**Kick-off: small electric gripper for machine builders**

A supplier of handling components wants a slim two-finger electric parallel gripper for its catalogue. Its customers build assembly and test machines that pick small parts, tubes and electronics at close pitch. They have 24 V at the tool but no compressed air. Plan for 1,000 a year.

**Performance**
- 8 mm stroke in all, both fingers moving equally; full stroke within 0.2 s.
- 20 N a jaw, held for as long as the machine asks; payload 0.25 kg.
- Survive 45 N at one fingertip, in any direction square to the finger, and 70 N along the fingers.
- 24 V DC ±10%, 3.6 W rated.
- RS-485, two inputs and two 0.1 A outputs on one cable, with no separate control box.
- Machines cut the 24 V to stop. Losing the grip then is acceptable.

**Envelope**
- At most 115 mm long, 45 mm wide and 26 mm thick at any jaw position. The cable outlet may add 15 mm on one narrow side.
- At most 260 g. Dry indoor use, IP20.

**Customers' existing parts**
- Both broad faces: three M3 on the centre line, 21 mm apart, with a 3 mm dowel hole midway in one space and a 3 x 4 mm slot midway in the other.
- Rear face: two M3, 24 mm apart, about a 3 mm dowel hole.
- Screws enter 4 mm, dowels 3 mm.
- Fingertips bolt to an 8 mm wide finger with two M3, at 4.2 and 11.6 mm from its end, and need 14 mm of free finger. The bare fingers stand 15 mm apart when shut.

**Cost and making**
Works cost should stay under 400 euros. We are a precision machining shop with a small assembly bench. No single tool for this product may cost over 4,000 euros, and one person assembles it with hand tools.

## Design

**What the fingers ask for**

Heights run from the fingertips (z = 0) to the rear; x is the stroke, measured from the middle.

- Holding: two fingertips at 20 N with friction 0.2 hold 2 x 0.2 x 20 = 8 N. The payload weighs 2.5 N.
- Speed: each jaw travels 4 mm. I aim at 28 mm/s, or 0.14 s, to leave time for acceleration.
- Knock: 45 N at one tip is the worst case for the guide.

**Design decisions**

1. **One motor closes both jaws through a pinion and two racks.**
   - Two motors would double the dearest bought item, which works against the 400 euro limit.
   - A left-and-right-hand screw along the stroke wants its motor parallel to it. A 42 mm gear motor with 7 mm of encoder is 49 mm long, against 45 allowed. Standing it upright would add a bevel pair.
   - With a pinion, the motor stands along the body.

2. **The pinion is small, to multiply force.** It has 12 teeth of module 0.5, so its pitch radius is 3 mm.
   - Both jaws need 2 x 20 N x 3 mm = 0.12 N m, or about 0.13 with rack friction.
   - The even tooth count lets one rack shape serve both jaws, turned half round.
   - A profile shift of 0.4 avoids undercut, which at 12 teeth needs about 0.3.

3. **The motor sits 8 mm off centre, behind a spur stage.**
   - A 16 mm motor on the centre line needs a 16.3 mm bore. Even in a body 26 mm thick that leaves 13 - 8.15 = 4.85 mm of wall. An M3 hole with 4 mm of thread and 0.75 mm of run-out would leave 0.1 mm behind it.
   - With the motor at x = 8, a 23 mm body takes 4.5 mm threads with about 0.9 mm behind them. The other side is free for the controller.
   - The stage also gives needed ratio: 15 to 25 teeth, module 0.4. The motor gives 3.2 mN m x 35 x 0.80 x 25/15 x 0.97 = 0.145 N m at the pinion. Without the stage it would be 0.09 N m, which is too little.
   - At 28 mm/s the pinion turns at 90 rpm and the rotor at 90 x 25/15 x 35 = 5,250 rpm.

4. **The jaws run on crossed rollers.**
   - The part pushes a finger at z = 8 and the rack pushes back at z = 28.3. That couple is 20 N x 20.3 mm = 0.41 N m.
   - A plain slide 14.4 mm long would react it about 9.6 mm apart, with 42 N at each end. At friction 0.15 it would lose 13 of the 20 N.
   - Each jaw gets two rows of six 1.5 mm rollers in 90 degree vees. All stay between jaw and guide over the whole stroke.
   - There is no adjusting gib. Rollers picked in 2 um steps set the play to 0 to 2 um.

5. **Guide and jaws are 420 stainless, hardened only at the raceways.** A harder grade would bear more but costs more to buy and mill. A 45 N knock held at the rack teeth makes 45 x 28.3 = 1.27 N m. Each roller carries one way only, so one row takes it on its end pair, 10 mm apart, and the other on its next pair, 6 mm apart. That is about 1,270 / (10 + 6) = 79 N up or down at each of the four.

6. **Each rack is cranked.** Both jaws lie on one line, so a foot rises from each jaw through a slot in the guide's floor, and the toothed bar passes one side of the pinion.
   - The 9.4 mm foot in a 13.4 mm slot gives exactly 4 mm of travel, so the slot's ends are the stops.
   - The teeth pull 3 mm off the jaw's centre line. Two dowels, 5.8 mm apart, keep the foot from turning about its screw.
   - At the drive's 0.2 N m peak, one blocked jaw takes 67 N. With form factor 0.25, a pinion tooth sees 67 / (4 x 0.5 x 0.25) = 134 MPa, low for case-hardened 16MnCr5.

7. **The drive is built in the open and the housing slides over it.** A 10 mm front section carries the motor, the upper pinion bearing and the controller's bracket. The motor's and encoder's leads can then be plugged in view. Four M2.5 x 20 screws tie guide, front section and housing together.

8. **Heat leaves through the body.** The motor stalls on every grip, so its bore is only 0.3 mm wider than the motor. A silicone pad takes the motor bridge's heat into a 1.5 mm steel bracket.

9. **The control is inside.** The board stands beside the motor with three keyed sockets toward the cap. One nine-core cable carries supply, RS-485, inputs with their common, and outputs. No wire moves with the jaws. A magnet on the rotor's rear shaft turns in front of an angle sensor. The gripper finds its zero by opening against its stop.

**How each piece is made at 1,000 a year**

- Housing, front section, cap: milled from 6061-T6 and anodised black. A die-casting tool would break the 4,000 euro limit, and the bores would still need machining.
- Guide block, jaws: milled soft with relief grooves in the vee roots, hardened, then ground. The grooves let the wheel run out.
- Racks: milled, broached, case-hardened, sole ground.
- Pinion: turned, hobbed, case-hardened, journals ground. Its wheel and the motor gear are turned, broached and hobbed, then bonded on flats.
- End plates: 0.4 mm 304 sheet, laser-cut and bent to a U.
- Bracket: galvanised sheet, laser-cut, bent, drilled and tapped.
- Encoder mount: turned 6061-T6. Light pipe: turned polycarbonate.
- Strain relief: TPU moulded over the cable in a small tool.
- Gap pad: die-cut. Boards: etched and reflowed.
- Bought: gear motor, loaded roller cages, two 3 x 6 x 2.5 bearings, magnet, cable, electronic parts, connectors, board spacers, screws, dowels.

**Order on the bench**

1. Push the lower bearing into the guide. Load each jaw with its end plate and greased cages, and slide it in from its end.
2. Lower the racks with their dowels through the slots and screw them down.
3. Bond the wheel to the pinion, press on the upper bearing, set the jaws evenly and lower the pinion between the racks. One tooth of error shifts the centre by 0.8 mm.
4. Fit gear, magnet, mount and encoder board to the motor. Screw the controller to its bracket.
5. Push the long dowels into the front section, fit the controller and then the motor to it, plug in motor and encoder, and lower the drive onto the guide, moving the jaws a little until the gears mesh.
6. Bond the light pipe into the housing, fit the cap's dowels, slide the housing on and tighten the guide screws.
7. Lay the strain relief in its notch, plug in the cable, close the cap.
8. Calibrate the encoder, home the jaws, measure the force.

For service, the cap gives access to the cable plug. The drive comes out after the cable is unplugged and the four guide screws are removed.

**Verdict on each target**

| Target | Verdict |
|---|---|
| 8 mm stroke | Met: 15 to 23 mm between fingers |
| 0.2 s | To be tested: 0.14 s at steady speed, before acceleration |
| 20 N a jaw, held | To be tested: 0.145 N m against 0.13; the motor's heat too |
| 0.25 kg | To be tested with the 20 N: 8 N of hold against 2.5 N |
| 45 N at a tip | Not shown yet: the raceways' hardness must be set and the rollers' contact pressure worked out against it, then tested for dents in the raceways |
| 70 N along the fingers | To be tested: about 17 N a roller on average if one jaw takes it all, more at one end because the finger stands off the rollers' middle |
| 24 V ±10%, 3.6 W | To be tested |
| One cable, no box | To be tested: nine cores and room for the board are there, but its circuit is not laid out yet |
| Length, width, thickness | Met: 104 x 39.6 x 23 mm, with 115 x 45 x 26 allowed; the open jaws stand 0.8 mm past each side |
| Cable outlet | Met: 12.5 of 15 mm to the end of the strain relief, where the free cable begins |
| 260 g | About 220 g, estimated; to be weighed |
| IP20 | To be tested; the jaw slot is unsealed |
| Mounting and fingertip patterns | Met: 4.5 mm threads or deeper for 4 mm of screw, dowel holes 3.5 mm or deeper for 3 mm of dowel, 16 mm of finger for 14 |
| Hand assembly | To be tested on the first batch |
| 400 euros, tool limit | Not costed: parts, labour and the strain relief's mould must be priced before release; one motor, one rack shape, bought cages and milled bodies serve both limits |

Trade-offs I accept, and points still open:
- There is no brake and the drive does not lock itself, so the grip goes with the power. Where a part must not fall, the gripper needs a supply that stays on through a stop.
- The force margin is only about a tenth, on assumed efficiencies. If the measured force falls short, the motor needs more torque or the spur stage more ratio.
- Peak current must be kept for acceleration, since on one blocked jaw it gives 67 N, and the guide's load is worked out for 45 N. The controller's current limit for this is still to be set.
- The guide screws' counterbores leave 0.5 mm to the broad faces.
- A round robot flange needs an adapter plate.

design.py (build123d, millimetres) builds the pieces and their assembly, and ends with product, the parts list, where each made piece names the folder of its shop programs. Its other words: bodies: what moves as one, the first standing still; joins: how the copies of a body hold; joints: a tree, each at 0 in the pose drawn; stops: copies that meet at the end of a range; couples: gears, screws, belts and cables; cables: drawn only; order: each copy with the way it comes from, and how far; show: about six seconds of the product at work; stands: false if it is held, hung or bolted down; mounted: what a wall, door or bench holds; planet: wheels on a carrier; carries: the load of its use; yearly: how many are made in a year; spec: the ratings, loads, sizes and flows of such a product; drives: what moves each axis; tools: tool points with their payload; unit: two parts of one bought reducer or screw. Part 1 of 2:

FILE: design.py
"""Slim two-finger electric parallel gripper: 24 V, 8 mm stroke, 20 N a jaw. It hangs with its fingers down."""

import math

from build123d import *


# ---------------------------------------------------------------- the stack, from the fingertips up
WIDTH, THICK = 38, 23
CORNER = 1  # chamfer on the four long edges
SEAM = 0.2  # edge break where two sections meet
LEAD_IN = 0.3
FINGER_L, SLIDER_PROUD = 16, 2
GUIDE_H, FRONT_H, HOUSING_H, CAP_H = 8, 10, 57.5, 10.5
GUIDE_Z = FINGER_L + SLIDER_PROUD
FRONT_Z = GUIDE_Z + GUIDE_H
HOUSING_Z = FRONT_Z + FRONT_H
CAP_Z = HOUSING_Z + HOUSING_H

# ---------------------------------------------------------------- fasteners; every screw is set with medium threadlocker
PITCH = {1.6: 0.35, 2: 0.4, 2.5: 0.45, 3: 0.5}  # ISO metric coarse
CLEARANCE = {1.6: 1.8, 2: 2.2, 2.5: 2.9}
SOCKET_HEAD = {1.6: (3, 1.5), 2: (3.8, 1.5), 2.5: (4.5, 2)}  # ISO 4762: head diameter, key
DOWEL_D, DOWEL_SLIP = 2, 2.02  # ISO 8734 m6: snug in 2 H7 in one part, free in the other, shut in between blind holes
DOWEL_HOLE, DOWEL_PASS = 4, 2.2  # depth of the blind dowel holes; a slot that only lets dowels by
BODY_SCREW = 2.5
GUIDE_SCREWS = [(sx * 13.4, sy * 8.6) for sx in (-1, 1) for sy in (-1, 1)]
GUIDE_CBORE_D, GUIDE_CBORE_H, GUIDE_SCREW_L = 4.8, 2.6, 20
CAP_SCREWS = [(sx * 6.3, sy * 9.2) for sx in (-1, 1) for sy in (-1, 1)]
NOTCH_W, NOTCH_H, CAP_SCREW_L = 5.2, 3, 12
GUIDE_THREAD, CAP_THREAD = 6, 5.3  # depth of the housing's end threads
FRONT_DOWELS, FRONT_DOWEL_L = [(0, 8.6), (0, -8.6)], 16
CAP_DOWELS, SHORT_DOWEL_L = [(3, 9.5), (3, -9.5)], 6  # both on one side, so the cap fits one way

# ---------------------------------------------------------------- jaws and their crossed-roller guide
FINGER_T, FINGER_W, FINGER_GAP, FINGER_ROOT = 5, 8, 21, 0.3
FINGER_THREAD, FINGER_HOLES = 3, (4.2, 11.6)
SHUT, OPEN = 3, 1  # travel of each jaw from where it stands
SLIDER_L, SLIDER_TOP = 14.4, 21.3
PLATE_T, PLATE_R = 0.4, 0.4  # end plate: sheet and inside bend radius
PLATE_PLAY, PLATE_GAP = 0.2, 0.4  # at each end of the slider; between the two plates when shut
PLATE_INSIDE = SLIDER_L + 2 * PLATE_PLAY
SLIDER_EDGE = 0.4  # chamfer under the plate's bends
SLIDER_X = PLATE_GAP / 2 + SHUT + PLATE_T + PLATE_INSIDE / 2
FINGER_X = (FINGER_GAP + FINGER_T) / 2 - SLIDER_X  # from the slider's middle
CHANNEL_W, CHANNEL_H = 9, 4
RACE_Y, RACE_Z = (CHANNEL_W + FINGER_W) / 4, 19.8  # centre line of a roller row
ROLLER_D, ROLLER_L, ROLLER_PITCH, ROLLERS = 1.5, 1.4, 2, 6  # picked in 2 um steps for 0 to 2 um of play, so a jaw slides in unforced
VEE = ROLLER_D / math.sqrt(2)  # from the row's centre to the root of each 90 degree vee
RELIEF_W, RELIEF_H = 0.4, 0.3  # groove along each root, where the wheel runs out and the rollers' edges go free
EAR_TIP, EAR_PLAY = 0.15, 0.45  # the plate's ears reach into the guide's vees
CAGE_L, CAGE_H, CAGE_T, CAGE_RIB, POCKET_PLAY = 12.4, 3.4, 0.3, 1.2, 0.06  # bought with its rollers snapped in
CAGE_X = SLIDER_X - (SHUT - OPEN) / 4  # midway between the ears at half stroke

# ---------------------------------------------------------------- racks and pinion
MODULE, TEETH, SHIFT, PRESSURE = 0.5, 12, 0.4, 20  # an even count gives both racks one shape
BACKLASH, RACK_BACKLASH = 0.03, 0.07  # taken off the pinion's teeth and the rack's
PITCH_R = MODULE * TEETH / 2
RACK_LINE = PITCH_R + MODULE * SHIFT
RACK_PITCH = math.pi * MODULE
GAP_MOUTH = RACK_PITCH / 2 + RACK_BACKLASH + 2 * MODULE * math.tan(math.radians(PRESSURE))
RACK_GAPS = range(-2, 4)  # in pitches from the pinion's axis
RACK_TIP, RACK_BACK, RACK_END, RACK_FACE = RACK_LINE - MODULE, 5.6, -4.6, 4
FOOT_X, FOOT_L, FOOT_W = 11.7, 9.4, 4.8
RACK_Z = SLIDER_TOP + PLATE_T
FOOT_H = FRONT_Z + 0.3 - RACK_Z
CRANK_H = 2.1  # the web from foot to toothed bar
RACK_SCREW, RACK_SCREW_L, RACK_THREAD = 2, 10, 3.6
RACK_DOWEL_DX = 2.9  # a dowel on each side of the screw: they carry the grip and hold the teeth in mesh
RACK_DOWEL_IN, JAW_DOWEL_HOLE = 2.5, 3.5  # what a dowel enters the jaw, and its hole
PLATE_SLOT = 2 * (RACK_DOWEL_DX + PLATE_PLAY) + DOWEL_PASS
SLOT_W = FOOT_W + 0.6
SLOT_FROM, SLOT_TO = FOOT_X - FOOT_L / 2 - SHUT, FOOT_X + FOOT_L / 2 + OPEN  # the slot's ends are the jaw's two stops
RACK_ROOM_L, RACK_ROOM_W, RACK_ROOM_R = 35.6, 12.2, 3.2
PINION_Z, PINION_FACE = FRONT_Z + 0.2, 4.6

# ---------------------------------------------------------------- spur stage, which sets the motor beside the mounting holes
GEAR_MODULE, GEAR_TEETH, WHEEL_TEETH, GEAR_SHIFT = 0.4, 15, 25, 0.3  # the wheel is shifted in by as much as the motor's gear is shifted out
MOTOR_X = GEAR_MODULE * (GEAR_TEETH + WHEEL_TEETH) / 2
WHEEL_Z, WHEEL_FACE, GEAR_FACE, GEAR_EDGE = PINION_Z + PINION_FACE, 2.5, 4.6, 0.2
SEAT_D, SEAT_FLAT = 4.95, 2  # the wheel's seat on the pinion; the flat, from the axis
BEARING_BORE, BEARING_D, BEARING_W, BEARING_RING = 3, 6, 2.5, 3.8  # MR63ZZ, one at each end of the pinion
BEARING_PLAY, RECESS_D, RECESS_H = 0.1, 5, 0.2  # end play; each outer ring is a push fit in H7, on a shoulder that clears the inner ring
COLLAR_D, COLLAR_H = 3.7, 0.3
LOWER_JOURNAL, UPPER_JOURNAL = BEARING_BORE, BEARING_BORE + 0.004  # h5, pushed in by hand between the racks; k5
LOWER_BEARING_Z, UPPER_BEARING_Z = PINION_Z - COLLAR_H - BEARING_W, WHEEL_Z + WHEEL_FACE + COLLAR_H
RACK_ROOM_H = UPPER_BEARING_Z - FRONT_Z
BOND = 0.03  # play of a bonded seat

# ---------------------------------------------------------------- gear motor and encoder
MOTOR_D, REDUCER_L, MOTOR_L, RATIO = 16, 18, 24, 35
PILOT_D, PILOT_H, PILOT_PLAY = 8, 1.5, 0.02
SPIGOT_D, SPIGOT_H, BORE_D = 16.2, 1.2, 16.3  # the close bore takes the motor's heat
TONGUE_W, TONGUE_R = 9, 1.6  # the spigot runs on over the upper bearing and under the board's bracket
MOTOR_Z = HOUSING_Z + SPIGOT_H
SHAFT_D, SHAFT_FLAT, SHAFT_L = 3, 1.1, MOTOR_Z - WHEEL_Z  # the flat, from the axis; the gear stops on its end
MOTOR_SCREW, MOTOR_SCREW_L, MOTOR_THREAD = 2, 6, 3.5
MOTOR_SCREWS = [(0, -6.5), (0, 6.5)]
HEAD_ROOM_L, HEAD_ROOM_W = 17.6, 6.2  # across the racks' room, for those screws' heads
MOTOR_REAR = MOTOR_Z + REDUCER_L + MOTOR_L
ROTOR_SHAFT, REAR_BOSS_D, REAR_BOSS_H = 2, 8, 0.8
MAGNET_D, MAGNET_H, MAGNET_UP = 6, 3, 1.1
MOUNT_D, MOUNT_BORE, MOUNT_H = 15.6, REAR_BOSS_D + 0.05, 6  # leaves 1 mm from magnet to sensor
ENCODER_SCREW, ENCODER_SCREW_L, ENCODER_THREAD = 1.6, 10, 3.6
ENCODER_SCREWS = [(-5.8, 0), (5.8, 0)]
ENCODER_T, TAB_X, TAB_W = 1, 10.6, 7.2
ENCODER_Z = MOTOR_REAR + MOUNT_H
ENCODER_PADS = [(9.3, (k - 1.5) * 1.5) for k in range(4)]

# ---------------------------------------------------------------- housing and cap
BAND_W, BAND_H = 14, 0.25  # shallow band along each broad face
MOUNT_PITCH, MOUNT_THREAD, LOCATOR_D, LOCATOR_L = 10.5, 3, 3, 4  # M3, a 3 H7 dowel hole and its slot
MOUNT_DEPTH, LOCATOR_DEPTH = 4.5, 4  # all blind, from the band's floor, with 0.8 of metal or more behind them
MOUNT_HOLES = [HOUSING_H / 2 + k * MOUNT_PITCH for k in (-2, 0, 2)]
LOCATOR_HOLE, LOCATOR_SLOT = HOUSING_H / 2 + MOUNT_PITCH, HOUSING_H / 2 - MOUNT_PITCH
LAMP_Z, LAMP_D, LAMP_H, LAMP_SEAT = 28, 3.8, 1.6, 2.8
LENS_D, LENS_H, STEM_D, STEM_L = 3.6, 0.6, LAMP_SEAT - 0.1, 5  # bonded against its shoulder
LED_L, LED_W, LED_H = 2, 1.25, 0.8  # 0805
BAY_X, BAY_Y, BAY_NOSE, BAY_R = -8, 3.8, -10.9, 5.1  # the controller's bay: the centres of its three round corners
BAY = [(BAY_X, -BAY_Y), (BAY_X, BAY_Y), (BAY_NOSE, 0)]
WAY_W, BORE_DEPTH = 10.2, 50.5  # the way from bay to motor bore; all three end under the cap's screws
WALL, WAIST_X, ROOM_DEPTH, ROOM_R = 1.5, 8.8, 11, 3.1  # the wider room at the rear
CAVITY_H, CAVITY_R, WAIST_R = 3.5, 2, 0.6
REAR_HOLES, REAR_THREAD, REAR_LOCATOR_H = [(-12, 0), (12, 0)], 5, 3.5  # M3 and a 3 H7 dowel hole

# ---------------------------------------------------------------- cable and strain relief
CABLE_D, CABLE_OUT, CABLE_IN = 7, 19.2, 3.5
NECK_D, NECK_GRIP, FLANGE_D, FLANGE_T = 9, 0.15, 11, 1.5  # notch and cap squeeze the neck's wall by 13%
CABLE_Z = CAP_Z - NECK_D / 2
BOOT_FOOT_D, BOOT_FOOT_H, BOOT_TIP_D, BOOT_L, BOOT_EDGE = 15.4, 2.5, 11.5, 12.5, 0.8
BOOT_SLOTS, BOOT_SLOT_W, BOOT_SLEEVE, SPINE_W = (2.6, 5.6, 8.6), 1.2, 9, 2.4

# ---------------------------------------------------------------- controller, upright beside the motor
BOARD_L, BOARD_W, BOARD_T, BOARD_R = 41, 16.8, 1.2, 1
BOARD_X, BOARD_Z = -7.7, MOTOR_Z + 2 + BOARD_L / 2  # middle of the side that faces the motor; the board's own x runs toward the cap
BOARD_SCREW, BOARD_SCREW_L, SPACER_D, SPACER_L = 2, 6, 4, 3
BOARD_SCREWS = [(-14, 0), (9, 0)]
BRACKET_T, BRACKET_R, BRACKET_W, BRACKET_H, BRACKET_FOOT, BRACKET_CORNER = 1.5, 1.5, 9, 35, 10, 3
BRACKET_X = BOARD_X + SPACER_L
BRACKET_HOLES = [BOARD_Z + x - MOTOR_Z for x, _ in BOARD_SCREWS]
FOOT_SCREWS = [(-6.8, -2.1), (-6.8, 2.1)]  # from the bracket's upright
BRIDGE_AT, BRIDGE_L, BRIDGE_W, BRIDGE_H = (-6, 0), 9.7, 4.4, 1.2  # HTSSOP-28
LED_AT = (HOUSING_Z + LAMP_Z - BOARD_Z, 0)
PAD_L, PAD_W, PAD_T, PAD_R = 9.5, 5, 2.3, 1  # between bridge and bracket, squeezed by 22%
SOCKET_W, SOCKET_H, PLUG_NOSE, PLUG_HEAD = 2.9, 4.25, 3, 2  # JST SH, 1 mm pitch, side entry
SOCKETS = {"Cable": (9, 0, 1), "Motor": (3, -4.3, -1), "Encoder": (4, 3, -1)}  # ways, y, side of the board
SOCKET_MOUTH = BOARD_L / 2 - 0.7  # all three open toward the cap
CORE_D, SIGNAL_D, CORE_BEND = 0.7, 0.5, 2.4
MOTOR_LEADS_Z = MOTOR_REAR - 3

UP = (Align.CENTER, Align.CENTER, Align.MIN)
DOWN = (Align.CENTER, Align.CENTER, Align.MAX)


# ================================================================ outlines, as corners (x, y, radius)
def box_corners(length, width, radius, x=0, y=0):
    return [(x + sx * length / 2, y + sy * width / 2, radius) for sx, sy in ((1, -1), (1, 1), (-1, 1), (-1, -1))]


def body_corners():
    x, y = WIDTH / 2, THICK / 2
    half = [(x - CORNER, -y, 0), (x, CORNER - y, 0), (x, y - CORNER, 0), (x - CORNER, y, 0)]
    return half + [(-px, -py, r) for px, py, r in half]


def room_corners(radius, waist=0):
    """The rear room, waisted between the cap screws and over the mounting holes."""
    x, y, wx, wy = WIDTH / 2 - WALL, THICK / 2 - WALL, WAIST_X, WAY_W / 2
    half = [(wx, -wy, waist), (wx, -y, radius), (x, -y, radius), (x, y, radius), (wx, y, radius), (wx, wy, waist)]
    return half + [(-px, -py, r) for px, py, r in half]


def cavity_corners():
    return room_corners(CAVITY_R, WAIST_R)


def strip_corners(root, end):
    """A leg of the board's bracket, along x from its bend."""
    return [(root, -BRACKET_W / 2, 0), (end, -BRACKET_W / 2, BRACKET_CORNER), (end, BRACKET_W / 2, BRACKET_CORNER), (root, BRACKET_W / 2, 0)]


def rack_corners():
    near, far, r = FOOT_X - FOOT_L / 2, FOOT_X + FOOT_L / 2, FOOT_W / 2
    return [(near, -r, r), (far, -r, r), (far, RACK_BACK, r), (RACK_END, RACK_BACK, 0), (RACK_END, RACK_TIP, 0), (near, RACK_TIP, 1.1)]


def ear_corners():
    """One side of an end plate's flange, as (y, z) from the slider's back."""
    z, tip = RACE_Z - SLIDER_TOP, RACE_Y + VEE - EAR_PLAY - EAR_TIP
    root = tip + EAR_TIP - FINGER_W / 2
    return [(FINGER_W / 2, z + root), (tip, z + EAR_TIP), (tip, z - EAR_TIP), (FINGER_W / 2, z - root), (FINGER_W / 2, FINGER_L - SLIDER_TOP)]


def rounded(corners, plane=Plane.XY):
    with BuildSketch(plane) as outline:
        Polygon(*[c[:2] for c in corners], align=None)
        for x, y, r in corners:
            if r > 1e-6:
                fillet(outline.vertices().sort_by_distance((x, y, 0))[0], r)
    return outline.sketch


# ================================================================ features that several pieces share
def section(height):
    """A length of the body's section, with its end edges broken."""
    with BuildPart() as block:
        extrude(rounded(body_corners()), height)
        chamfer(block.edges().filter_by(Plane.XY), SEAM)
    return block.part


def drilled_depth(d, depth):
    return depth + 1.5 * PITCH[d]


def tapped(d, depth):
    """A blind thread, with the core hole that runs on under it."""
    with BuildPart() as hole:
        Cylinder(d / 2, depth, align=DOWN)
        Cylinder((d - PITCH[d]) / 2, drilled_depth(d, depth), align=DOWN)
    return hole.part


def bearing_seat(depth):
    """A blind seat with a lead-in, and a recess over the inner ring."""
    with BuildPart() as seat:
        Cylinder(BEARING_D / 2, depth, align=DOWN)
        Cylinder(RECESS_D / 2, depth + RECESS_H, align=DOWN)
        Cone(BEARING_D / 2, BEARING_D / 2 + LEAD_IN, LEAD_IN, align=DOWN)
    return seat.part


def under(z=0):
    """A face that looks down, with x as it is seen from above and y reversed."""
    return Plane((0, 0, z), x_dir=(1, 0, 0), z_dir=(0, 0, -1))


def from_below(points):
    return [(x, -y) for x, y in points]


def open_slot(width, length):
    """A round end about the origin, running out along +x."""
    with BuildSketch() as slot:
        Circle(width / 2)
        Rectangle(length, width, align=(Align.MIN, Align.CENTER))
    return slot.sketch


def vee(root, toward, z, x=0):
    """A 90 degree raceway seen along x, with its root at y = root."""
    with BuildSketch(Plane.YZ.offset(x)) as groove:
        Polygon((root, z), (root + toward * 1.5, z - toward * 1.5), (root + toward * 1.5, z + toward * 1.5), align=None)
    return groove.sketch


def raceway(root, toward, z, length):
    """The vee with the relief groove in its root."""
    with BuildPart() as race:
        extrude(vee(root, toward, z), length / 2, both=True)
        with Locations((0, root, z)):
            Box(length, 2 * RELIEF_H, RELIEF_W)
    return race.part


# ================================================================ body
def make_housing():
    with BuildPart() as housing:
        add(section(HOUSING_H))
        # from the front: the motor's bore, the controller's bay and the way between them
        with BuildSketch():
            Polygon(*BAY, align=None)
            offset(amount=BAY_R)
            with Locations((MOTOR_X, 0)):
                Circle(BORE_D / 2)
            with Locations(((MOTOR_X + BAY_X) / 2, 0)):
                Rectangle(MOTOR_X - BAY_X, WAY_W)
        extrude(amount=BORE_DEPTH, mode=Mode.SUBTRACT)
        chamfer(housing.faces().sort_by(Axis.Z)[0].inner_wires()[0].edges(), LEAD_IN)
        extrude(rounded(room_corners(ROOM_R), Plane.XY.offset(HOUSING_H)), -ROOM_DEPTH, mode=Mode.SUBTRACT)
        # broad faces: the band and the mounting row
        for side in (-1, 1):
            with BuildSketch():
                with Locations(Location((0, side * THICK / 2), 90 + side * 90)):
                    Trapezoid(BAND_W, BAND_H, 45, align=(Align.CENTER, Align.MIN))
            extrude(amount=HOUSING_H, mode=Mode.SUBTRACT)
            band = Plane((0, side * (THICK / 2 - BAND_H), 0), x_dir=(0, 0, 1), z_dir=(0, side, 0))
            with Locations(band):
                with Locations(*[(z, 0) for z in MOUNT_HOLES]):
                    add(tapped(MOUNT_THREAD, MOUNT_DEPTH), mode=Mode.SUBTRACT)
            with BuildSketch(band):
                with Locations((LOCATOR_HOLE, 0)):
                    Circle(LOCATOR_D / 2)
                with Locations((LOCATOR_SLOT, 0)):
                    SlotOverall(LOCATOR_L, LOCATOR_D)
            extrude(amount=-LOCATOR_DEPTH, mode=Mode.SUBTRACT)
        # narrow face: the status light, and the cable's notch
        with Locations(Plane((-WIDTH / 2, 0, LAMP_Z), z_dir=(-1, 0, 0))):
            CounterBoreHole(LAMP_SEAT / 2, LAMP_D / 2, LAMP_H, WIDTH / 4)
        with BuildSketch(Plane((-WIDTH / 2, 0, CABLE_Z - HOUSING_Z), x_dir=(0, 0, 1), z_dir=(-1, 0, 0))):
            add(open_slot(NECK_D, NECK_D))
        extrude(amount=-2 * WALL, mode=Mode.SUBTRACT)
        # end faces
        for face, screws, depth, dowels, dowel_d in ((under(), from_below(GUIDE_SCREWS), GUIDE_THREAD, from_below(FRONT_DOWELS), DOWEL_SLIP),
                                                     (Plane.XY.offset(HOUSING_H), CAP_SCREWS, CAP_THREAD, CAP_DOWELS, DOWEL_D)):
            with Locations(face):
                with Locations(*screws):
                    add(tapped(BODY_SCREW, depth), mode=Mode.SUBTRACT)
                with Locations(*dowels):
                    Hole(dowel_d / 2, DOWEL_HOLE)
    return housing.part


def make_front_section():
    with BuildPart() as front:
        add(section(FRONT_H))
        with BuildSketch(Plane.XY.offset(FRONT_H)) as spigot:
            with Locations((MOTOR_X, 0)):
                Circle(SPIGOT_D / 2)
            with Locations((BAY_NOSE, 0)):
                add(open_slot(TONGUE_W, MOTOR_X - BAY_NOSE))
            fillet(spigot.vertices().filter_by_position(Axis.X, 0, MOTOR_X), TONGUE_R)
        extrude(amount=SPIGOT_H)
        with Locations((MOTOR_X, 0, 0)):
            Hole(PILOT_D / 2)
        chamfer(front.edges().group_by(Axis.Z)[-1], LEAD_IN)
        with BuildSketch():
            RectangleRounded(RACK_ROOM_L, RACK_ROOM_W, RACK_ROOM_R)
            with Locations((MOTOR_X, 0)):
                SlotOverall(HEAD_ROOM_L, HEAD_ROOM_W, rotation=90)
        extrude(amount=RACK_ROOM_H, mode=Mode.SUBTRACT)
        with Locations(under(RACK_ROOM_H)):
            add(bearing_seat(BEARING_W + BEARING_PLAY), mode=Mode.SUBTRACT)
        with Locations(*[(MOTOR_X + x, y) for x, y in MOTOR_SCREWS]):
            Hole(CLEARANCE[MOTOR_SCREW] / 2)
        with Locations(*[(BRACKET_X + x, y) for x, y in FOOT_SCREWS]):
            Hole(CLEARANCE[BOARD_SCREW] / 2)
        with Locations(*GUIDE_SCREWS):
            Hole(CLEARANCE[BODY_SCREW] / 2)
        with Locations(*FRONT_DOWELS):
            Hole(DOWEL_D / 2)
    return front.part


def make_rear_cap():
    with BuildPart() as cap:
        add(section(CAP_H))
        extrude(rounded(cavity_corners()), CAVITY_H, mode=Mode.SUBTRACT)
        with BuildSketch(Plane.XY.offset(CAP_H)):
            with Locations(*[Location((x, y), math.copysign(90, y)) for x, y in CAP_SCREWS]):
                add(open_slot(NOTCH_W, NOTCH_W))
        extrude(amount=-NOTCH_H, mode=Mode.SUBTRACT)
        with Locations(*CAP_SCREWS):
            Hole(CLEARANCE[BODY_SCREW] / 2)
        with Locations(*CAP_DOWELS):
            Hole(DOWEL_SLIP / 2, DOWEL_HOLE)
        with Locations((0, 0, CAP_H)):
            Hole(LOCATOR_D / 2, REAR_LOCATOR_H)
            with Locations(*REAR_HOLES):
                add(tapped(MOUNT_THREAD, REAR_THREAD), mode=Mode.SUBTRACT)
    return cap.part


def make_guide_block():
    with BuildPart() as guide:
        extrude(rounded(body_corners()), GUIDE_H)
        Box(WIDTH, CHANNEL_W, CHANNEL_H, align=UP, mode=Mode.SUBTRACT)
        for side in (-1, 1):
            root, z = side * (RACE_Y + VEE), RACE_Z - GUIDE_Z
            add(raceway(root, -side, z, WIDTH), mode=Mode.SUBTRACT)
            for end in (-1, 1):  # lead-in for the rollers
                mouth = vee(root + side * LEAD_IN * math.sqrt(2), -side, z, end * WIDTH / 2)
                loft([mouth, vee(root, -side, z, end * (WIDTH / 2 - LEAD_IN))], ruled=True, mode=Mode.SUBTRACT)
        with BuildSketch():
            with GridLocations(SLOT_FROM + SLOT_TO, 0, 2, 1):
                SlotOverall(SLOT_TO - SLOT_FROM, SLOT_W)
        extrude(amount=GUIDE_H, mode=Mode.SUBTRACT)
        with Locations(under()):
            with Locations(*GUIDE_SCREWS):
                CounterBoreHole(CLEARANCE[BODY_SCREW] / 2, GUIDE_CBORE_D / 2, GUIDE_CBORE_H)
        with Locations(*[(x, y, GUIDE_H) for x, y in FRONT_DOWELS]):
            Hole(DOWEL_SLIP / 2, DOWEL_HOLE)
        with Locations((0, 0, GUIDE_H)):
            add(bearing_seat(FRONT_Z - LOWER_BEARING_Z), mode=Mode.SUBTRACT)
    return guide.part


def make_jaw():
    with BuildPart() as jaw:
        with Locations((0, 0, FINGER_L)):
            Box(SLIDER_L, FINGER_W, SLIDER_TOP - FINGER_L, align=UP)
        chamfer(jaw.edges().filter_by(Axis.Y).group_by(Axis.Z)[-1], SLIDER_EDGE)
        with Locations((FINGER_X, 0, 0)):
            Box(FINGER_T, FINGER_W, FINGER_L, align=UP)
        fillet(jaw.edges().filter_by(Axis.Y).group_by(Axis.Z)[1].sort_by(Axis.X)[1:3], FINGER_ROOT)
        for side in (-1, 1):
            add(raceway(side * (RACE_Y - VEE), side, RACE_Z, SLIDER_L), mode=Mode.SUBTRACT)
        with Locations(*[Plane((FINGER_X, 0, z), z_dir=(1, 0, 0)) for z in FINGER_HOLES]):
            Hole(FINGER_THREAD / 2)
        with Locations((FOOT_X - SLIDER_X, 0, SLIDER_TOP)):
            add(tapped(RACK_SCREW, RACK_THREAD), mode=Mode.SUBTRACT)
            with GridLocations(2 * RACK_DOWEL_DX, 0, 2, 1):
                Hole(DOWEL_SLIP / 2, JAW_DOWEL_HOLE)
    return jaw.part


def make_end_plate():
    """A U that lies on the slider's back and covers both its ends; its ears keep the cages in."""
    with BuildPart() as plate:
        with BuildSketch(Plane.XZ) as bend:
            with Locations((0, PLATE_T)):
                RectangleRounded(PLATE_INSIDE + 2 * PLATE_T, SLIDER_TOP, PLATE_R + PLATE_T, align=(Align.CENTER, Align.MAX))
            RectangleRounded(PLATE_INSIDE, SLIDER_TOP, PLATE_R, align=(Align.CENTER, Align.MAX), mode=Mode.SUBTRACT)
        extrude(amount=CHANNEL_W, both=True)
        with BuildSketch(Plane.YZ):
            side = [(FINGER_W / 2, PLATE_T), *ear_corners()]
            Polygon(*[(-y, z) for y, z in side], *side[::-1], align=None)
        extrude(amount=SLIDER_L, both=True, mode=Mode.INTERSECT)
        with BuildSketch():  # for the rack's screw and dowels; it lets the plate be centred before it is clamped
            with Locations((FOOT_X - SLIDER_X, 0)):
                SlotOverall(PLATE_SLOT, DOWEL_PASS)
        extrude(amount=PLATE_T, mode=Mode.SUBTRACT)
    return plate.part


POCKETS = [Pos((k - (ROLLERS - 1) / 2) * ROLLER_PITCH, 0, 0) * Rot(45 * (-1) ** k, 0, 0) for k in range(ROLLERS)]


def make_cage():
    """A strip with a rib that runs in the vees; each pocket wraps its roller and laps over both its ends."""
    with BuildPart() as cage:
        with BuildSketch(Plane.YZ):
            Rectangle(CAGE_T, CAGE_H)
            Rectangle(CAGE_RIB, CAGE_RIB, rotation=45)
        extrude(amount=CAGE_L / 2, both=True)
        with Locations(*POCKETS):
            Cylinder((ROLLER_D + POCKET_PLAY) / 2, ROLLER_L + POCKET_PLAY, mode=Mode.SUBTRACT)
    return cage.part


def make_roller():
    with BuildPart() as roller:
        Cylinder(ROLLER_D / 2, ROLLER_L)
        chamfer(roller.edges().filter_by(GeomType.CIRCLE), 0.1)
    return roller.part


# ================================================================ drive
def make_rack():
    with BuildPart() as rack:
        with BuildSketch():
            with Locations((FOOT_X, 0)):
                SlotOverall(FOOT_L, FOOT_W)
        extrude(amount=FOOT_H)
        extrude(rounded(rack_corners(), Plane.XY.offset(FOOT_H)), RACK_FACE)
        with Locations((0, RACK_TIP, FOOT_H + CRANK_H)):  # seat of the screw's head
            Box(WIDTH, THICK, RACK_FACE, align=(Align.CENTER, Align.MAX, Align.MIN), mode=Mode.SUBTRACT)
        with BuildSketch(Plane.XY.offset(FOOT_H)):
            with Locations(*[(k * RACK_PITCH, RACK_TIP) for k in RACK_GAPS]):
                Trapezoid(GAP_MOUTH, 2.25 * MODULE, 90 - PRESSURE, align=(Align.CENTER, Align.MIN))
        extrude(amount=RACK_FACE, mode=Mode.SUBTRACT)
        with Locations((FOOT_X, 0, 0)):
            Hole(CLEARANCE[RACK_SCREW] / 2)
            with GridLocations(2 * RACK_DOWEL_DX, 0, 2, 1):
                Hole(DOWEL_D / 2, DOWEL_HOLE)
    return rack.part


def tip_radius(module, teeth, shift):
    return module * (teeth / 2 + 1 + shift)


def tooth_gaps(module, teeth, shift):
    """The gaps between involute teeth; a tooth stands on +x."""
    alpha, pitch_r, tip = math.radians(PRESSURE), module * teeth / 2, tip_radius(module, teeth, shift)
    base, root = pitch_r * math.cos(alpha), tip - 2.25 * module
    involute = lambda a: math.tan(a) - a
    half = (math.pi * module / 2 - 2 * shift * module * math.tan(alpha) + BACKLASH) / (2 * pitch_r) - involute(alpha)
    polar = lambda r, a: (r * math.cos(a), r * math.sin(a))
    radii = [base + (tip + 0.1 - base) * (k / 6) ** 2 for k in range(7)]
    with BuildSketch() as gap:
        with BuildLine():
            flank = Spline(*[polar(r, half + involute(math.acos(base / r))) for r in radii])
            Polyline((root, 0), polar(root, half), flank @ 0)
            Line(flank @ 1, (tip + 0.1, 0))
            mirror(about=Plane.XZ)
        make_face()
    with BuildSketch() as gaps:
        with PolarLocations(0, teeth, start_angle=180 / teeth):
            add(gap.sketch)
    return gaps.sketch


def d_section(d, flat):
    with BuildSketch() as outline:
        Circle(d / 2)
        split(bisect_by=Plane.YZ.offset(flat), keep=Keep.BOTTOM)
    return outline.sketch


def make_pinion():
    """A shaft: lower journal, the teeth for the racks, the wheel's flatted seat, upper journal."""
    with BuildPart() as pinion:
        Cylinder(tip_radius(MODULE, TEETH, SHIFT), PINION_FACE, align=UP)
        chamfer(pinion.edges().group_by(Axis.Z)[0], LEAD_IN)
        extrude(tooth_gaps(MODULE, TEETH, SHIFT), PINION_FACE, mode=Mode.SUBTRACT)
        with BuildSketch(Plane.XY.offset(PINION_FACE)):
            add(d_section(SEAT_D, SEAT_FLAT))
        extrude(amount=WHEEL_FACE)
        for shoulder, journal in ((under(), LOWER_JOURNAL), (Plane.XY.offset(PINION_FACE + WHEEL_FACE), UPPER_JOURNAL)):
            with Locations(shoulder):
                Cylinder(COLLAR_D / 2, COLLAR_H, align=UP)
                Cylinder(journal / 2, COLLAR_H + BEARING_W, align=UP)
        ends = pinion.edges().group_by(Axis.Z)
        chamfer(ends[0] + ends[-1], LEAD_IN)
    return pinion.part


def spur_gear(teeth, shift, face, shaft, flat):
    """Bonded on a flatted shaft; its teeth have a lead-in at both ends."""
    with BuildPart() as gear:
        Cylinder(tip_radius(GEAR_MODULE, teeth, shift), face, align=UP)
        chamfer(gear.edges().filter_by(GeomType.CIRCLE), GEAR_EDGE)
        extrude(tooth_gaps(GEAR_MODULE, teeth, shift), face, mode=Mode.SUBTRACT)
        extrude(d_section(shaft + BOND, flat + BOND / 2), face, mode=Mode.SUBTRACT)
    return gear.part


def make_wheel():
    return spur_gear(WHEEL_TEETH, -GEAR_SHIFT, WHEEL_FACE, SEAT_D, SEAT_FLAT)


def make_motor_gear():
    return spur_gear(GEAR_TEETH, GEAR_SHIFT, GEAR_FACE, SHAFT_D, SHAFT_FLAT)


def ring(bore, outside, height, edge=0):
    with BuildPart() as part:
        Cylinder(outside / 2, height, align=UP)
        Hole(bore / 2)
        if edge:
            chamfer(part.edges().filter_by(GeomType.CIRCLE), edge)
    return part.part


def make_bearing_inner_ring():
    return ring(BEARING_BORE, BEARING_RING, BEARING_W, 0.1)


def make_bearing_outer_ring():
    return ring(BEARING_RING + 0.1, BEARING_D, BEARING_W, 0.1)


# The gear motor is one bought unit. Its origin is the middle of the reducer's mounting face.
GEAR_ROOM_D, GEAR_ROOM_FROM, CARRIER_L, SUN_D = 13, 5, 6, 3
STATOR_BORE, END_BELL = 8, 4.5


def make_reducer_case():
    with BuildPart() as case:
        Cylinder(MOTOR_D / 2, REDUCER_L, align=UP)
        Cylinder((PILOT_D - PILOT_PLAY) / 2, PILOT_H, align=DOWN)
        chamfer(case.edges().filter_by(GeomType.CIRCLE).group_by(Axis.Z)[0], 0.2)
        with Locations((0, 0, REDUCER_L)):
            CounterBoreHole(SHAFT_D / 2 + 0.03, GEAR_ROOM_D / 2, REDUCER_L - GEAR_ROOM_FROM)
        with Locations(*MOTOR_SCREWS):
            Hole(MOTOR_SCREW / 2, MOTOR_THREAD)
    return case.part


def make_reducer_output():
    with BuildPart() as output:
        with Locations((0, 0, -SHAFT_L)):
            Cylinder(SHAFT_D / 2, SHAFT_L + GEAR_ROOM_FROM + 0.1, align=UP)
            chamfer(output.edges().group_by(Axis.Z)[0], LEAD_IN)
            with Locations((SHAFT_FLAT, 0, 0)):
                Box(SHAFT_D, SHAFT_D, GEAR_FACE, align=(Align.MIN, Align.CENTER, Align.MIN), mode=Mode.SUBTRACT)
        with Locations((0, 0, GEAR_ROOM_FROM + 0.1)):  # planet carriers
            Cylinder(GEAR_ROOM_D / 2 - 0.3, REDUCER_L - GEAR_ROOM_FROM - 0.3, align=UP)
        with Locations((0, 0, REDUCER_L)):
            Hole(SUN_D / 2 + 0.3, CARRIER_L)
    return output.part


def make_motor_stator():
    with BuildPart() as stator:
        with Locations((0, 0, REDUCER_L)):
            Cylinder(MOTOR_D / 2, MOTOR_L, align=UP)
            chamfer(stator.edges().filter_by(GeomType.CIRCLE), 0.2)
        with Locations((0, 0, REDUCER_L + MOTOR_L)):
            Cylinder(REAR_BOSS_D / 2, REAR_BOSS_H, align=UP)
            Hole(ROTOR_SHAFT / 2 + 0.03)
            with Locations(*ENCODER_SCREWS):
                Hole(ENCODER_SCREW / 2, ENCODER_THREAD)
        with Locations((0, 0, REDUCER_L + MOTOR_L / 2)):
            Cylinder(STATOR_BORE / 2, MOTOR_L - 2 * END_BELL, mode=Mode.SUBTRACT)
    return stator.part


def make_motor_rotor():
    with BuildPart() as rotor:
        with Locations((0, 0, REDUCER_L - 0.5)):
            Cylinder(ROTOR_SHAFT / 2, 0.5 + MOTOR_L + MAGNET_UP + MAGNET_H, align=UP)
            Cylinder(SUN_D / 2, CARRIER_L - 1, align=DOWN)
        with Locations((0, 0, REDUCER_L + MOTOR_L / 2)):
            Cylinder(STATOR_BORE / 2 - 0.3, MOTOR_L - 2 * END_BELL - 0.2)
    return rotor.part


def make_encoder_magnet():
    return ring(ROTOR_SHAFT + BOND, MAGNET_D, MAGNET_H, 0.2)  # its bore is sold 0 to 0.05 over


def make_encoder_mount():
    with BuildPart() as mount:
        add(ring(MOUNT_BORE, MOUNT_D, MOUNT_H, LEAD_IN))
        with Locations(*ENCODER_SCREWS):
            Hole(CLEARANCE[ENCODER_SCREW] / 2)
    return mount.part


# ================================================================ electrics
def make_encoder_board():
    with BuildPart() as board:
        with BuildSketch() as outline:
            Circle(MOUNT_D / 2)
            Rectangle(TAB_X, TAB_W, align=(Align.MIN, Align.CENTER))
            fillet(outline.vertices().filter_by_position(Axis.X, 1, TAB_X), 0.8)
            with Locations(*ENCODER_SCREWS):
                Circle(CLEARANCE[ENCODER_SCREW] / 2, mode=Mode.SUBTRACT)
        extrude(amount=ENCODER_T)
    return board.part


def make_controller_board():
    with BuildPart() as board:
        extrude(rounded(box_corners(BOARD_L, BOARD_W, BOARD_R)), BOARD_T)
        with Locations(*BOARD_SCREWS):
            Hole(CLEARANCE[BOARD_SCREW] / 2)
    return board.part


def make_board_bracket():
    """An angle with its foot along -x; the upright carries the controller and takes the bridge's heat."""
    outside = BRACKET_R + BRACKET_T
    with BuildPart() as bracket:
        with BuildSketch(Plane.XZ):
            with Locations((-BRACKET_R, outside)):
                Circle(outside)
                Circle(BRACKET_R, mode=Mode.SUBTRACT)
                Rectangle(outside, outside, align=(Align.MIN, Align.MAX), mode=Mode.INTERSECT)
        extrude(amount=BRACKET_W / 2, both=True)
        extrude(rounded(strip_corners(-BRACKET_R, -BRACKET_FOOT)), BRACKET_T, dir=(0, 0, 1))
        upright = Plane((0, 0, 0), x_dir=(0, 0, 1), z_dir=(1, 0, 0))
        extrude(rounded(strip_corners(outside, BRACKET_H), upright), BRACKET_T, dir=(1, 0, 0))
        with Locations(*FOOT_SCREWS, *[upright * Pos(z, 0) for z in BRACKET_HOLES]):
            Hole(BOARD_SCREW / 2)
    return bracket.part


def make_bridge_chip():  # its body without the leads
    with BuildPart() as chip:
        Box(BRIDGE_L, BRIDGE_W, BRIDGE_H, align=UP)
        chamfer(chip.edges().group_by(Axis.Z)[-1], 0.15)
    return chip.part


def pad_corners():
    return box_corners(PAD_L, PAD_W, PAD_R)


def make_gap_pad():
    with BuildPart() as pad:
        extrude(rounded(pad_corners()), PAD_T)
    return pad.part


def plug_section(ways, grip=0):
    """The nose of an SH plug, with the ribs that key it; grip is its friction fit in the socket."""
    with BuildSketch() as nose:
        Rectangle(ways + 0.4 + grip, 1.8 + grip)
        with Locations((0, 0.5)):
            Rectangle(ways + 1.1, 0.8)
    return nose.sketch


def make_socket(ways):
    with BuildPart() as socket:
        Box(ways + 2, SOCKET_W, SOCKET_H, align=DOWN)
        with BuildSketch(Plane.XY.offset(-SOCKET_H)):
            add(plug_section(ways))
        extrude(amount=PLUG_NOSE, mode=Mode.SUBTRACT)
    return socket.part


def make_plug(ways):
    with BuildPart() as plug:
        extrude(plug_section(ways, 0.04), PLUG_NOSE)
        Box(ways + 2, SOCKET_W - 0.1, PLUG_HEAD, align=DOWN)
    return plug.part


def make_light_pipe():
    with BuildPart() as pipe:
        Cylinder(STEM_D / 2, STEM_L, align=DOWN)
        chamfer(pipe.edges().group_by(Axis.Z)[0], 0.2)
        Cylinder(LENS_D / 2, LENS_H, align=UP)
    return pipe.part


def make_status_led():
    with BuildPart() as led:
        Box(LED_L, LED_W, LED_H, align=UP)
    return led.part


def make_strain_relief():
    """Along z from the housing's face; +x points to the cap, which shuts the notch over the neck's flat."""
    with BuildPart() as boot:
        with BuildSketch(Plane.XZ) as profile:
            Polygon((0, 0), (BOOT_FOOT_D / 2, 0), (BOOT_FOOT_D / 2, BOOT_FOOT_H), (BOOT_TIP_D / 2, BOOT_L), (0, BOOT_L), align=None)
            fillet(profile.vertices().group_by(Axis.Y)[-1].sort_by(Axis.X)[-1], BOOT_EDGE)
        revolve(axis=Axis.Z)
        for z in BOOT_SLOTS:
            with BuildSketch(Plane.XY.offset(z)):
                Circle(BOOT_FOOT_D)
                Circle(BOOT_SLEEVE / 2, mode=Mode.SUBTRACT)
                with PolarLocations(0, 2, angular_range=180):
                    Rectangle(2 * BOOT_FOOT_D, SPINE_W, mode=Mode.SUBTRACT)
            extrude(amount=BOOT_SLOT_W, mode=Mode.SUBTRACT)
        for z, d, flat, length in ((0, NECK_D + 2 * NECK_GRIP, NECK_D / 2 + NECK_GRIP, WALL), (-WALL, FLANGE_D, NECK_D / 2, FLANGE_T)):
            with BuildSketch(Plane.XY.offset(z)):
                add(open_slot(d, flat))
                split(bisect_by=Plane.YZ.offset(flat), keep=Keep.BOTTOM)
            extrude(amount=-length)
        Hole(CABLE_D / 2)
    return boot.part


def make_cable():
    with BuildPart() as cable:
        with Locations((0, 0, -CABLE_IN)):
            Cylinder(CABLE_D / 2, CABLE_IN + CABLE_OUT, align=UP)
    return cable.part


# ================================================================ standard parts
def make_screw(d, length):
    head, key = SOCKET_HEAD[d]
    with BuildPart() as screw:
        Cylinder(d / 2, length, align=DOWN)
        chamfer(screw.edges().group_by(Axis.Z)[0], 0.12 * d)
        Cylinder(head / 2, d, align=UP)
        chamfer(screw.edges().group_by(Axis.Z)[-1], 0.1 * d)
        with BuildSketch(Plane.XY.offset(d)):
            RegularPolygon(key / 2, 6, major_radius=False)
        extrude(amount=-0.55 * d, mode=Mode.SUBTRACT)
    return screw.part


def make_dowel(length):
    with BuildPart() as dowel:
        Cylinder(DOWEL_D / 2, length, align=UP)
        chamfer(dowel.edges().filter_by(GeomType.CIRCLE), 0.15)
    return dowel.part


def make_spacer():
    return ring(CLEARANCE[BOARD_SCREW], SPACER_D, SPACER_L, 0.2)


# ================================================================ assembly
SIDES = [Location(), Rot(0, 0, 180)]  # right jaw, left jaw
FLIP = Rot(180, 0, 0)
OUTWARD = Rot(0, -90, 0)  # z out of the cable's face
ROWS = [side * Pos(CAGE_X, y, RACE_Z) for side in SIDES for y in (-RACE_Y, RACE_Y)]
ROLLER_PLACES = [row * pocket for row in ROWS for pocket in POCKETS]
MOTOR = Pos(MOTOR_X, 0, 0)
BOARD = Pos(BOARD_X, 0, BOARD_Z) * OUTWARD
LAMP = Pos(LAMP_H - WIDTH / 2, 0, HOUSING_Z + LAMP_Z) * OUTWARD
CABLE = Pos(-WIDTH / 2, 0, CABLE_Z) * OUTWARD


def socket_place(name, out=0):
    _, y, side = SOCKETS[name]
    return BOARD * Pos(SOCKET_MOUTH - SOCKET_H + out, y, (BOARD_T + side * (BOARD_T + SOCKET_W)) / 2) * OUTWARD * Rot(0, 0, side * 90)

if __name__ == "__main__":
    jaw, end_plate, cage, roller, rack = make_jaw(), make_end_plate(), make_cage(), make_roller(), make_rack()
    guide_screw, cap_screw = make_screw(BODY_SCREW, GUIDE_SCREW_L), make_screw(BODY_SCREW, CAP_SCREW_L)
    rack_screw, encoder_screw = make_screw(RACK_SCREW, RACK_SCREW_L), make_screw(ENCODER_SCREW, ENCODER_SCREW_L)
    motor_screw, board_screw = make_screw(MOTOR_SCREW, MOTOR_SCREW_L), make_screw(BOARD_SCREW, BOARD_SCREW_L)
    long_dowel, short_dowel, spacer = make_dowel(FRONT_DOWEL_L), make_dowel(SHORT_DOWEL_L), make_spacer()
    inner_ring, outer_ring = make_bearing_inner_ring(), make_bearing_outer_ring()
    assembly = Compound(children=[
        Pos(0, 0, HOUSING_Z) * make_housing(),  # Housing-1
        Pos(0, 0, FRONT_Z) * make_front_section(),  # Front section-1
        Pos(0, 0, CAP_Z) * make_rear_cap(),  # Rear cap-1
        Pos(0, 0, GUIDE_Z) * make_guide_block(),  # Guide block-1
        *[side * Pos(SLIDER_X, 0, 0) * jaw for side in SIDES],  # Jaw
        *[side * Pos(SLIDER_X, 0, SLIDER_TOP) * end_plate for side in SIDES],  # End plate
        *[row * cage for row in ROWS],  # Cage
        *[place * roller for place in ROLLER_PLACES],  # Roller
        *[side * Pos(0, 0, RACK_Z) * rack for side in SIDES],  # Rack
        *[side * Pos(FOOT_X + dx, 0, SLIDER_TOP - RACK_DOWEL_IN) * short_dowel for side in SIDES for dx in (-RACK_DOWEL_DX, RACK_DOWEL_DX)],  # Rack dowel
        *[side * Pos(FOOT_X, 0, RACK_Z + FOOT_H + CRANK_H) * rack_screw for side in SIDES],  # Rack screw
        Pos(0, 0, PINION_Z) * make_pinion(),  # Pinion-1
        Pos(0, 0, WHEEL_Z) * make_wheel(),  # Wheel-1
        *[Pos(0, 0, z) * inner_ring for z in (LOWER_BEARING_Z, UPPER_BEARING_Z)],  # Bearing inner ring
        *[Pos(0, 0, z) * outer_ring for z in (LOWER_BEARING_Z, UPPER_BEARING_Z)],  # Bearing outer ring
        MOTOR * Pos(0, 0, WHEEL_Z) * make_motor_gear(),  # Motor gear-1
        MOTOR * Pos(0, 0, MOTOR_Z) * make_reducer_case(),  # Reducer case-1
        MOTOR * Pos(0, 0, MOTOR_Z) * make_reducer_output(),  # Reducer output-1
        MOTOR * Pos(0, 0, MOTOR_Z) * make_motor_stator(),  # Motor stator-1
        MOTOR * Pos(0, 0, MOTOR_Z) * make_motor_rotor(),  # Motor rotor-1
        *[MOTOR * Pos(x, y, FRONT_Z + RACK_ROOM_H) * FLIP * motor_screw for x, y in MOTOR_SCREWS],  # Motor screw
        MOTOR * Pos(0, 0, MOTOR_REAR + MAGNET_UP) * make_encoder_magnet(),  # Encoder magnet-1
        MOTOR * Pos(0, 0, MOTOR_REAR) * make_encoder_mount(),  # Encoder mount-1
        MOTOR * Pos(0, 0, ENCODER_Z + ENCODER_T) * Rot(0, 180, 0) * make_encoder_board(),  # Encoder board-1
        *[MOTOR * Pos(x, y, ENCODER_Z + ENCODER_T) * encoder_screw for x, y in ENCODER_SCREWS],  # Encoder screw
        *[Pos(x, y, FRONT_Z + (FRONT_H - FRONT_DOWEL_L) / 2) * long_dowel for x, y in FRONT_DOWELS],  # Front dowel
        *[Pos(x, y, GUIDE_Z + GUIDE_CBORE_H) * FLIP * guide_screw for x, y in GUIDE_SCREWS],  # Guide screw
        LAMP * make_light_pipe(),  # Light pipe-1
        CABLE * make_strain_relief(),  # Strain relief-1
        CABLE * make_cable(),  # Cable-1
        Pos(BRACKET_X, 0, MOTOR_Z) * make_board_bracket(),  # Board bracket-1
        *[Pos(BRACKET_X + x, y, FRONT_Z + RACK_ROOM_H) * FLIP * board_screw for x, y in FOOT_SCREWS],  # Bracket screw
        BOARD * make_controller_board(),  # Controller board-1
        BOARD * Pos(*BRIDGE_AT, 0) * FLIP * make_bridge_chip(),  # Bridge chip-1
        BOARD * Pos(*LED_AT, BOARD_T) * make_status_led(),  # Status LED-1
        BOARD * Pos(*BRIDGE_AT, -SPACER_L) * make_gap_pad(),  # Gap pad-1
        *[BOARD * Pos(x, y, -SPACER_L) * spacer for x, y in BOARD_SCREWS],  # Board spacer
        *[BOARD * Pos(x, y, BOARD_T) * board_screw for x, y in BOARD_SCREWS],  # Board screw
        socket_place("Cable") * make_socket(SOCKETS["Cable"][0]),  # Cable socket-1
        socket_place("Motor") * make_socket(SOCKETS["Motor"][0]),  # Motor socket-1
        socket_place("Encoder") * make_socket(SOCKETS["Encoder"][0]),  # Encoder socket-1
        socket_place("Cable", SOCKET_H) * make_plug(SOCKETS["Cable"][0]),  # Cable plug-1
        socket_place("Motor", SOCKET_H) * make_plug(SOCKETS["Motor"][0]),  # Motor plug-1
        socket_place("Encoder", SOCKET_H) * make_plug(SOCKETS["Encoder"][0]),  # Encoder plug-1
        *[Pos(x, y, CAP_Z - SHORT_DOWEL_L / 2) * short_dowel for x, y in CAP_DOWELS],  # Cap dowel
        *[Pos(x, y, CAP_Z + CAP_H - NOTCH_H) * cap_screw for x, y in CAP_SCREWS],  # Cap screw
    ])


# ================================================================ product
def copies(name, first, last):
    return [f"{name}-{k}" for k in range(first, last + 1)]


def made(name, material, finish, **more):
    return {name: {"folder": name.lower().replace(" ", "_"), "material": material, "finish": finish, **more}}


def screws(name, d, length):
    return {name: {"bought": f"ISO4762 M{d}x{length}", "finish": "stainless steel"}}


def dowels(name, length):
    return {name: {"bought": f"hardened dowel pin {DOWEL_D} m6 x {length}, steel, ISO 8734", "material": "hardened steel, 60 HRC", "finish": "ground steel", "grams": round(0.0245 * length, 2)}}


def threads(d, points, z, depth):
    return [{"male": False, "d": d, "pitch": PITCH[d], "from": [x, y, z], "to": [x, y, z + depth]} for x, y in points]


GEAR_MOTOR = f"brushless servo motor 16 mm, 24 V 4 W, 3.2 mN m, with two-stage planetary gearbox {RATIO}:1"
BEARING = "ball bearing MR63ZZ, 3 x 6 x 2.5"
ROLLER_CAGE = f"crossed roller cage, size 1, acetal, with {ROLLERS} retained rollers {ROLLER_D} x {ROLLER_L}, grade G2"
BLACK, BRIGHT = "#454547 anodised aluminium", "#e6e3e1 satin stainless steel"
MM_PER_DEGREE = math.radians(PITCH_R)
PINION_AXIS = {"at": [0, 0, WHEEL_Z], "axis": [0, 0, 1]}
MOTOR_AXIS = {"at": [MOTOR_X, 0, MOTOR_Z], "axis": [0, 0, 1]}


def jaw_parts(k):
    return [f"Jaw-{k}", f"End plate-{k}", f"Rack-{k}", f"Rack screw-{k}", *copies("Rack dowel", 2 * k - 1, 2 * k)]


def row_rollers(row):
    return copies("Roller", ROLLERS * (row - 1) + 1, ROLLERS * row)


def jaw_steps(k, way):
    """A jaw with its end plate and two loaded cages, which grease holds in its vees; the plate's ears push them into the guide."""
    rows = [{"put": [f"Cage-{row}", *row_rollers(row)], "from": [0, y, 0], "travel": 5} for row, y in ((2 * k - 1, -way), (2 * k, way))]
    return [{"group": f"jaw {k}", "steps": [{"put": [f"Jaw-{k}"]}, {"put": [f"End plate-{k}"], "from": [0, 0, 1], "travel": 8}, *rows]},
            {"put": [f"@jaw {k}"], "from": [way, 0, 0], "travel": 20},
            {"group": f"rack {k}", "steps": [{"put": [f"Rack-{k}"]}, {"put": copies("Rack dowel", 2 * k - 1, 2 * k), "from": [0, 0, -1], "travel": 6}]},
            {"put": [f"@rack {k}"], "from": [0, 0, 1], "travel": 15},
            {"put": [f"Rack screw-{k}"], "from": [0, 0, 1], "travel": 15}]


def pin(name, k):
    """Where wire k leaves a plug, counted along +y from 0."""
    return socket_place(name, SOCKET_H + PLUG_HEAD).position + Vector(0, k - (SOCKETS[name][0] - 1) / 2, 0)


def wire(d, colour, points):
    return {"d": d, "finish": f"{colour} plastic", "through": [["frame", [round(v, 2) for v in at], [round(v, 2) for v in way]] for at, way in points]}


FALLING, RISING, INWARD = Vector(0, 0, -1), Vector(0, 0, 1), Vector(1, 0, 0)


def arch(start, end):
    """A half turn from the run that rises at start over to the one that falls at end."""
    foot = Vector(end.X, end.Y, start.Z)
    r, across, turns = (foot - start).length / 2, (foot - start).normalized(), [k * math.pi / 4 for k in range(5)]
    return [((start + foot) / 2 + (RISING * math.sin(a) - across * math.cos(a)) * r, across * math.sin(a) + RISING * math.cos(a)) for a in turns]


def leads():
    """Three short harnesses, each plugged in from above; none comes near a seam."""
    wires = []
    # the nine cores leave the jacket in two rows, and bow past their plug so that it lifts out of its socket
    for k, colour in enumerate(("red", "black", "green", "blue", "yellow", "grey", "white", "brown", "purple")):
        end = pin("Cable", k)
        start = Vector(CABLE_IN - WIDTH / 2, end.Y * 0.6, CABLE_Z + k % 2 * 0.8)
        bow = Vector(end.X + 2, end.Y, CABLE_Z - CORE_BEND)
        wires.append(wire(CORE_D, colour, [(start, INWARD), (Vector(bow.X - (start.Z - bow.Z), end.Y * 0.8, start.Z), INWARD), (bow, FALLING), (end, FALLING)]))
    for k, colour in enumerate(("yellow", "red", "blue")):
        end, y = pin("Motor", k), k - 3.5
        start = Vector(MOTOR_X - math.sqrt(MOTOR_D ** 2 / 4 - y * y), y, MOTOR_LEADS_Z)
        rise = Vector(start.X - CORE_BEND, y, start.Z + CORE_BEND)
        wires.append(wire(CORE_D, colour, [(start, -INWARD), (rise, RISING), *arch(Vector(rise.X, y, end.Z), end)]))
    for k, colour in enumerate(("black", "green", "white", "red")):
        (x, y), end = ENCODER_PADS[k], pin("Encoder", k)
        wires.append(wire(SIGNAL_D, colour, [*arch(Vector(MOTOR_X - x, y, ENCODER_Z + ENCODER_T), end), (end, FALLING)]))
    return wires


product = {
    "name": "Slim two-finger electric parallel gripper",
    "yearly": 1000,
    "pieces": {
        **made("Housing", "aluminium 6061-T6", BLACK),
        **made("Front section", "aluminium 6061-T6", BLACK),
        **made("Rear cap", "aluminium 6061-T6", BLACK),
        **made("Guide block", "stainless steel 420", BRIGHT),
        **made("Jaw", "stainless steel 420", BRIGHT),
        **made("End plate", "stainless steel 304", BRIGHT),
        **made("Rack", "case-hardening steel 16MnCr5", "blackened steel"),
        **made("Pinion", "case-hardening steel 16MnCr5", "steel"),
        **made("Wheel", "case-hardening steel 16MnCr5", "steel"),
        **made("Motor gear", "case-hardening steel 16MnCr5", "steel"),
        **made("Board bracket", "galvanised steel DX51D", "zinc steel"),
        **made("Encoder mount", "aluminium 6061-T6", "aluminium"),
        **made("Encoder board", "FR4", "green"),
        **made("Controller board", "FR4", "green"),
        **made("Gap pad", "silicone", "#8fb4d9 rubber"),  # a soft grade, filled to conduct heat
        **made("Light pipe", "PC", "clear"),
        **made("Strain relief", "TPU", "#2e3231 rubber"),
        # only a stub of the cable is drawn; it runs on to the robot's controller, where its screen is earthed
        "Cable": {"bought": "PUR cable 9 x 0.08 mm2, 7 mm, screened", "material": "PUR and copper", "finish": "#2e3231 rubber", "grams": 1.3},
        "Cage": {"bought": ROLLER_CAGE, "material": "acetal (POM)", "finish": "black plastic", "grams": 0.02},
        "Roller": {"bought": ROLLER_CAGE, "material": "bearing steel, 60 HRC", "finish": "ground steel", "grams": 0.02},
        "Bearing inner ring": {"bought": BEARING, "material": "bearing steel", "finish": "steel", "grams": 0.1},
        "Bearing outer ring": {"bought": BEARING, "material": "bearing steel", "finish": "steel", "grams": 0.18},
        "Reducer case": {"bought": GEAR_MOTOR, "material": "steel", "finish": "steel", "grams": 14, "threads": threads(MOTOR_SCREW, MOTOR_SCREWS, 0, MOTOR_THREAD)},
        "Reducer output": {"bought": GEAR_MOTOR, "material": "steel", "finish": "ground steel", "grams": 9},
        "Motor stator": {"bought": GEAR_MOTOR, "material": "steel and copper", "finish": "blackened steel", "grams": 19, "threads": threads(ENCODER_SCREW, ENCODER_SCREWS, REDUCER_L + MOTOR_L, -ENCODER_THREAD)},
        "Motor rotor": {"bought": GEAR_MOTOR, "material": "steel and neodymium", "finish": "nickel", "grams": 5},
        "Encoder magnet": {"bought": "ring magnet 6 x 2 x 3, magnetised across, neodymium", "material": "neodymium magnet", "finish": "nickel", "grams": 0.57},
        "Bridge chip": {"bought": "three-phase bridge DRV8313, HTSSOP-28, 60 V 2.5 A", "material": "epoxy and copper", "finish": "black plastic", "grams": 0.12},
        "Status LED": {"bought": "LED 0805 green, 2 V 5 mA", "material": "epoxy", "finish": "#4fd06a plastic", "grams": 0.02},
        "Board spacer": {"bought": "round spacer M2 x 3, bore 2.2, outside 4, aluminium", "material": "aluminium", "finish": "aluminium", "grams": 0.07},
        **{f"{name} socket": {"bought": f"connector JST SM0{ways}B-SRSS-TB, {ways} ways, 50 V 1 A", "material": "nylon", "finish": "#e8e0c8 plastic", "grams": round(0.025 * ways, 2)} for name, (ways, *_) in SOCKETS.items()},
        **{f"{name} plug": {"bought": f"connector plug JST SHR-0{ways}V-S-B, {ways} ways, 50 V 1 A", "material": "nylon", "finish": "white plastic", "grams": round(0.02 * ways, 2)} for name, (ways, *_) in SOCKETS.items()},
        **screws("Guide screw", BODY_SCREW, GUIDE_SCREW_L),
        **screws("Cap screw", BODY_SCREW, CAP_SCREW_L),
        **screws("Rack screw", RACK_SCREW, RACK_SCREW_L),
        **screws("Motor screw", MOTOR_SCREW, MOTOR_SCREW_L),
        **screws("Encoder screw", ENCODER_SCREW, ENCODER_SCREW_L),
        **screws("Board screw", BOARD_SCREW, BOARD_SCREW_L),
        **screws("Bracket screw", BOARD_SCREW, BOARD_SCREW_L),
        **dowels("Front dowel", FRONT_DOWEL_L),
        **dowels("Cap dowel", SHORT_DOWEL_L),
        **dowels("Rack dowel", SHORT_DOWEL_L),
    },
    "bodies": {
        "frame": ["Housing-1"],
        "pinion": ["Pinion-1", "Wheel-1", *copies("Bearing inner ring", 1, 2)],
        "motor gear": ["Motor gear-1", "Reducer output-1"],
        "rotor": ["Motor rotor-1", "Encoder magnet-1"],
        "right jaw": jaw_parts(1),
        "left jaw": jaw_parts(2),
        **{f"cage {row}": [f"Cage-{row}", *row_rollers(row)[1:]] for row in range(1, 5)},
        **{f"roller {row}": row_rollers(row)[:1] for row in range(1, 5)},
    },
    "joins": [
        ["Motor gear-1", "Reducer output-1", "glue"],
        ["Wheel-1", "Pinion-1", "glue"],
        ["Pinion-1", "Bearing inner ring-2", "press"],
        ["Encoder magnet-1", "Motor rotor-1", "glue"],
        ["Light pipe-1", "Housing-1", "glue"],
        ["Gap pad-1", "Board bracket-1", "glue"],  # its self-adhesive side
        ["Strain relief-1", "Cable-1", "overmould"],
        ["Status LED-1", "Controller board-1", "solder"],
        ["Bridge chip-1", "Controller board-1", "solder"],
        *[[f"{name} socket-1", "Controller board-1", "solder"] for name in SOCKETS],
        # an SH plug is held by friction bumps and pulls out by hand
        *[[f"{name} plug-1", f"{name} socket-1", "press"] for name in SOCKETS],
    ],
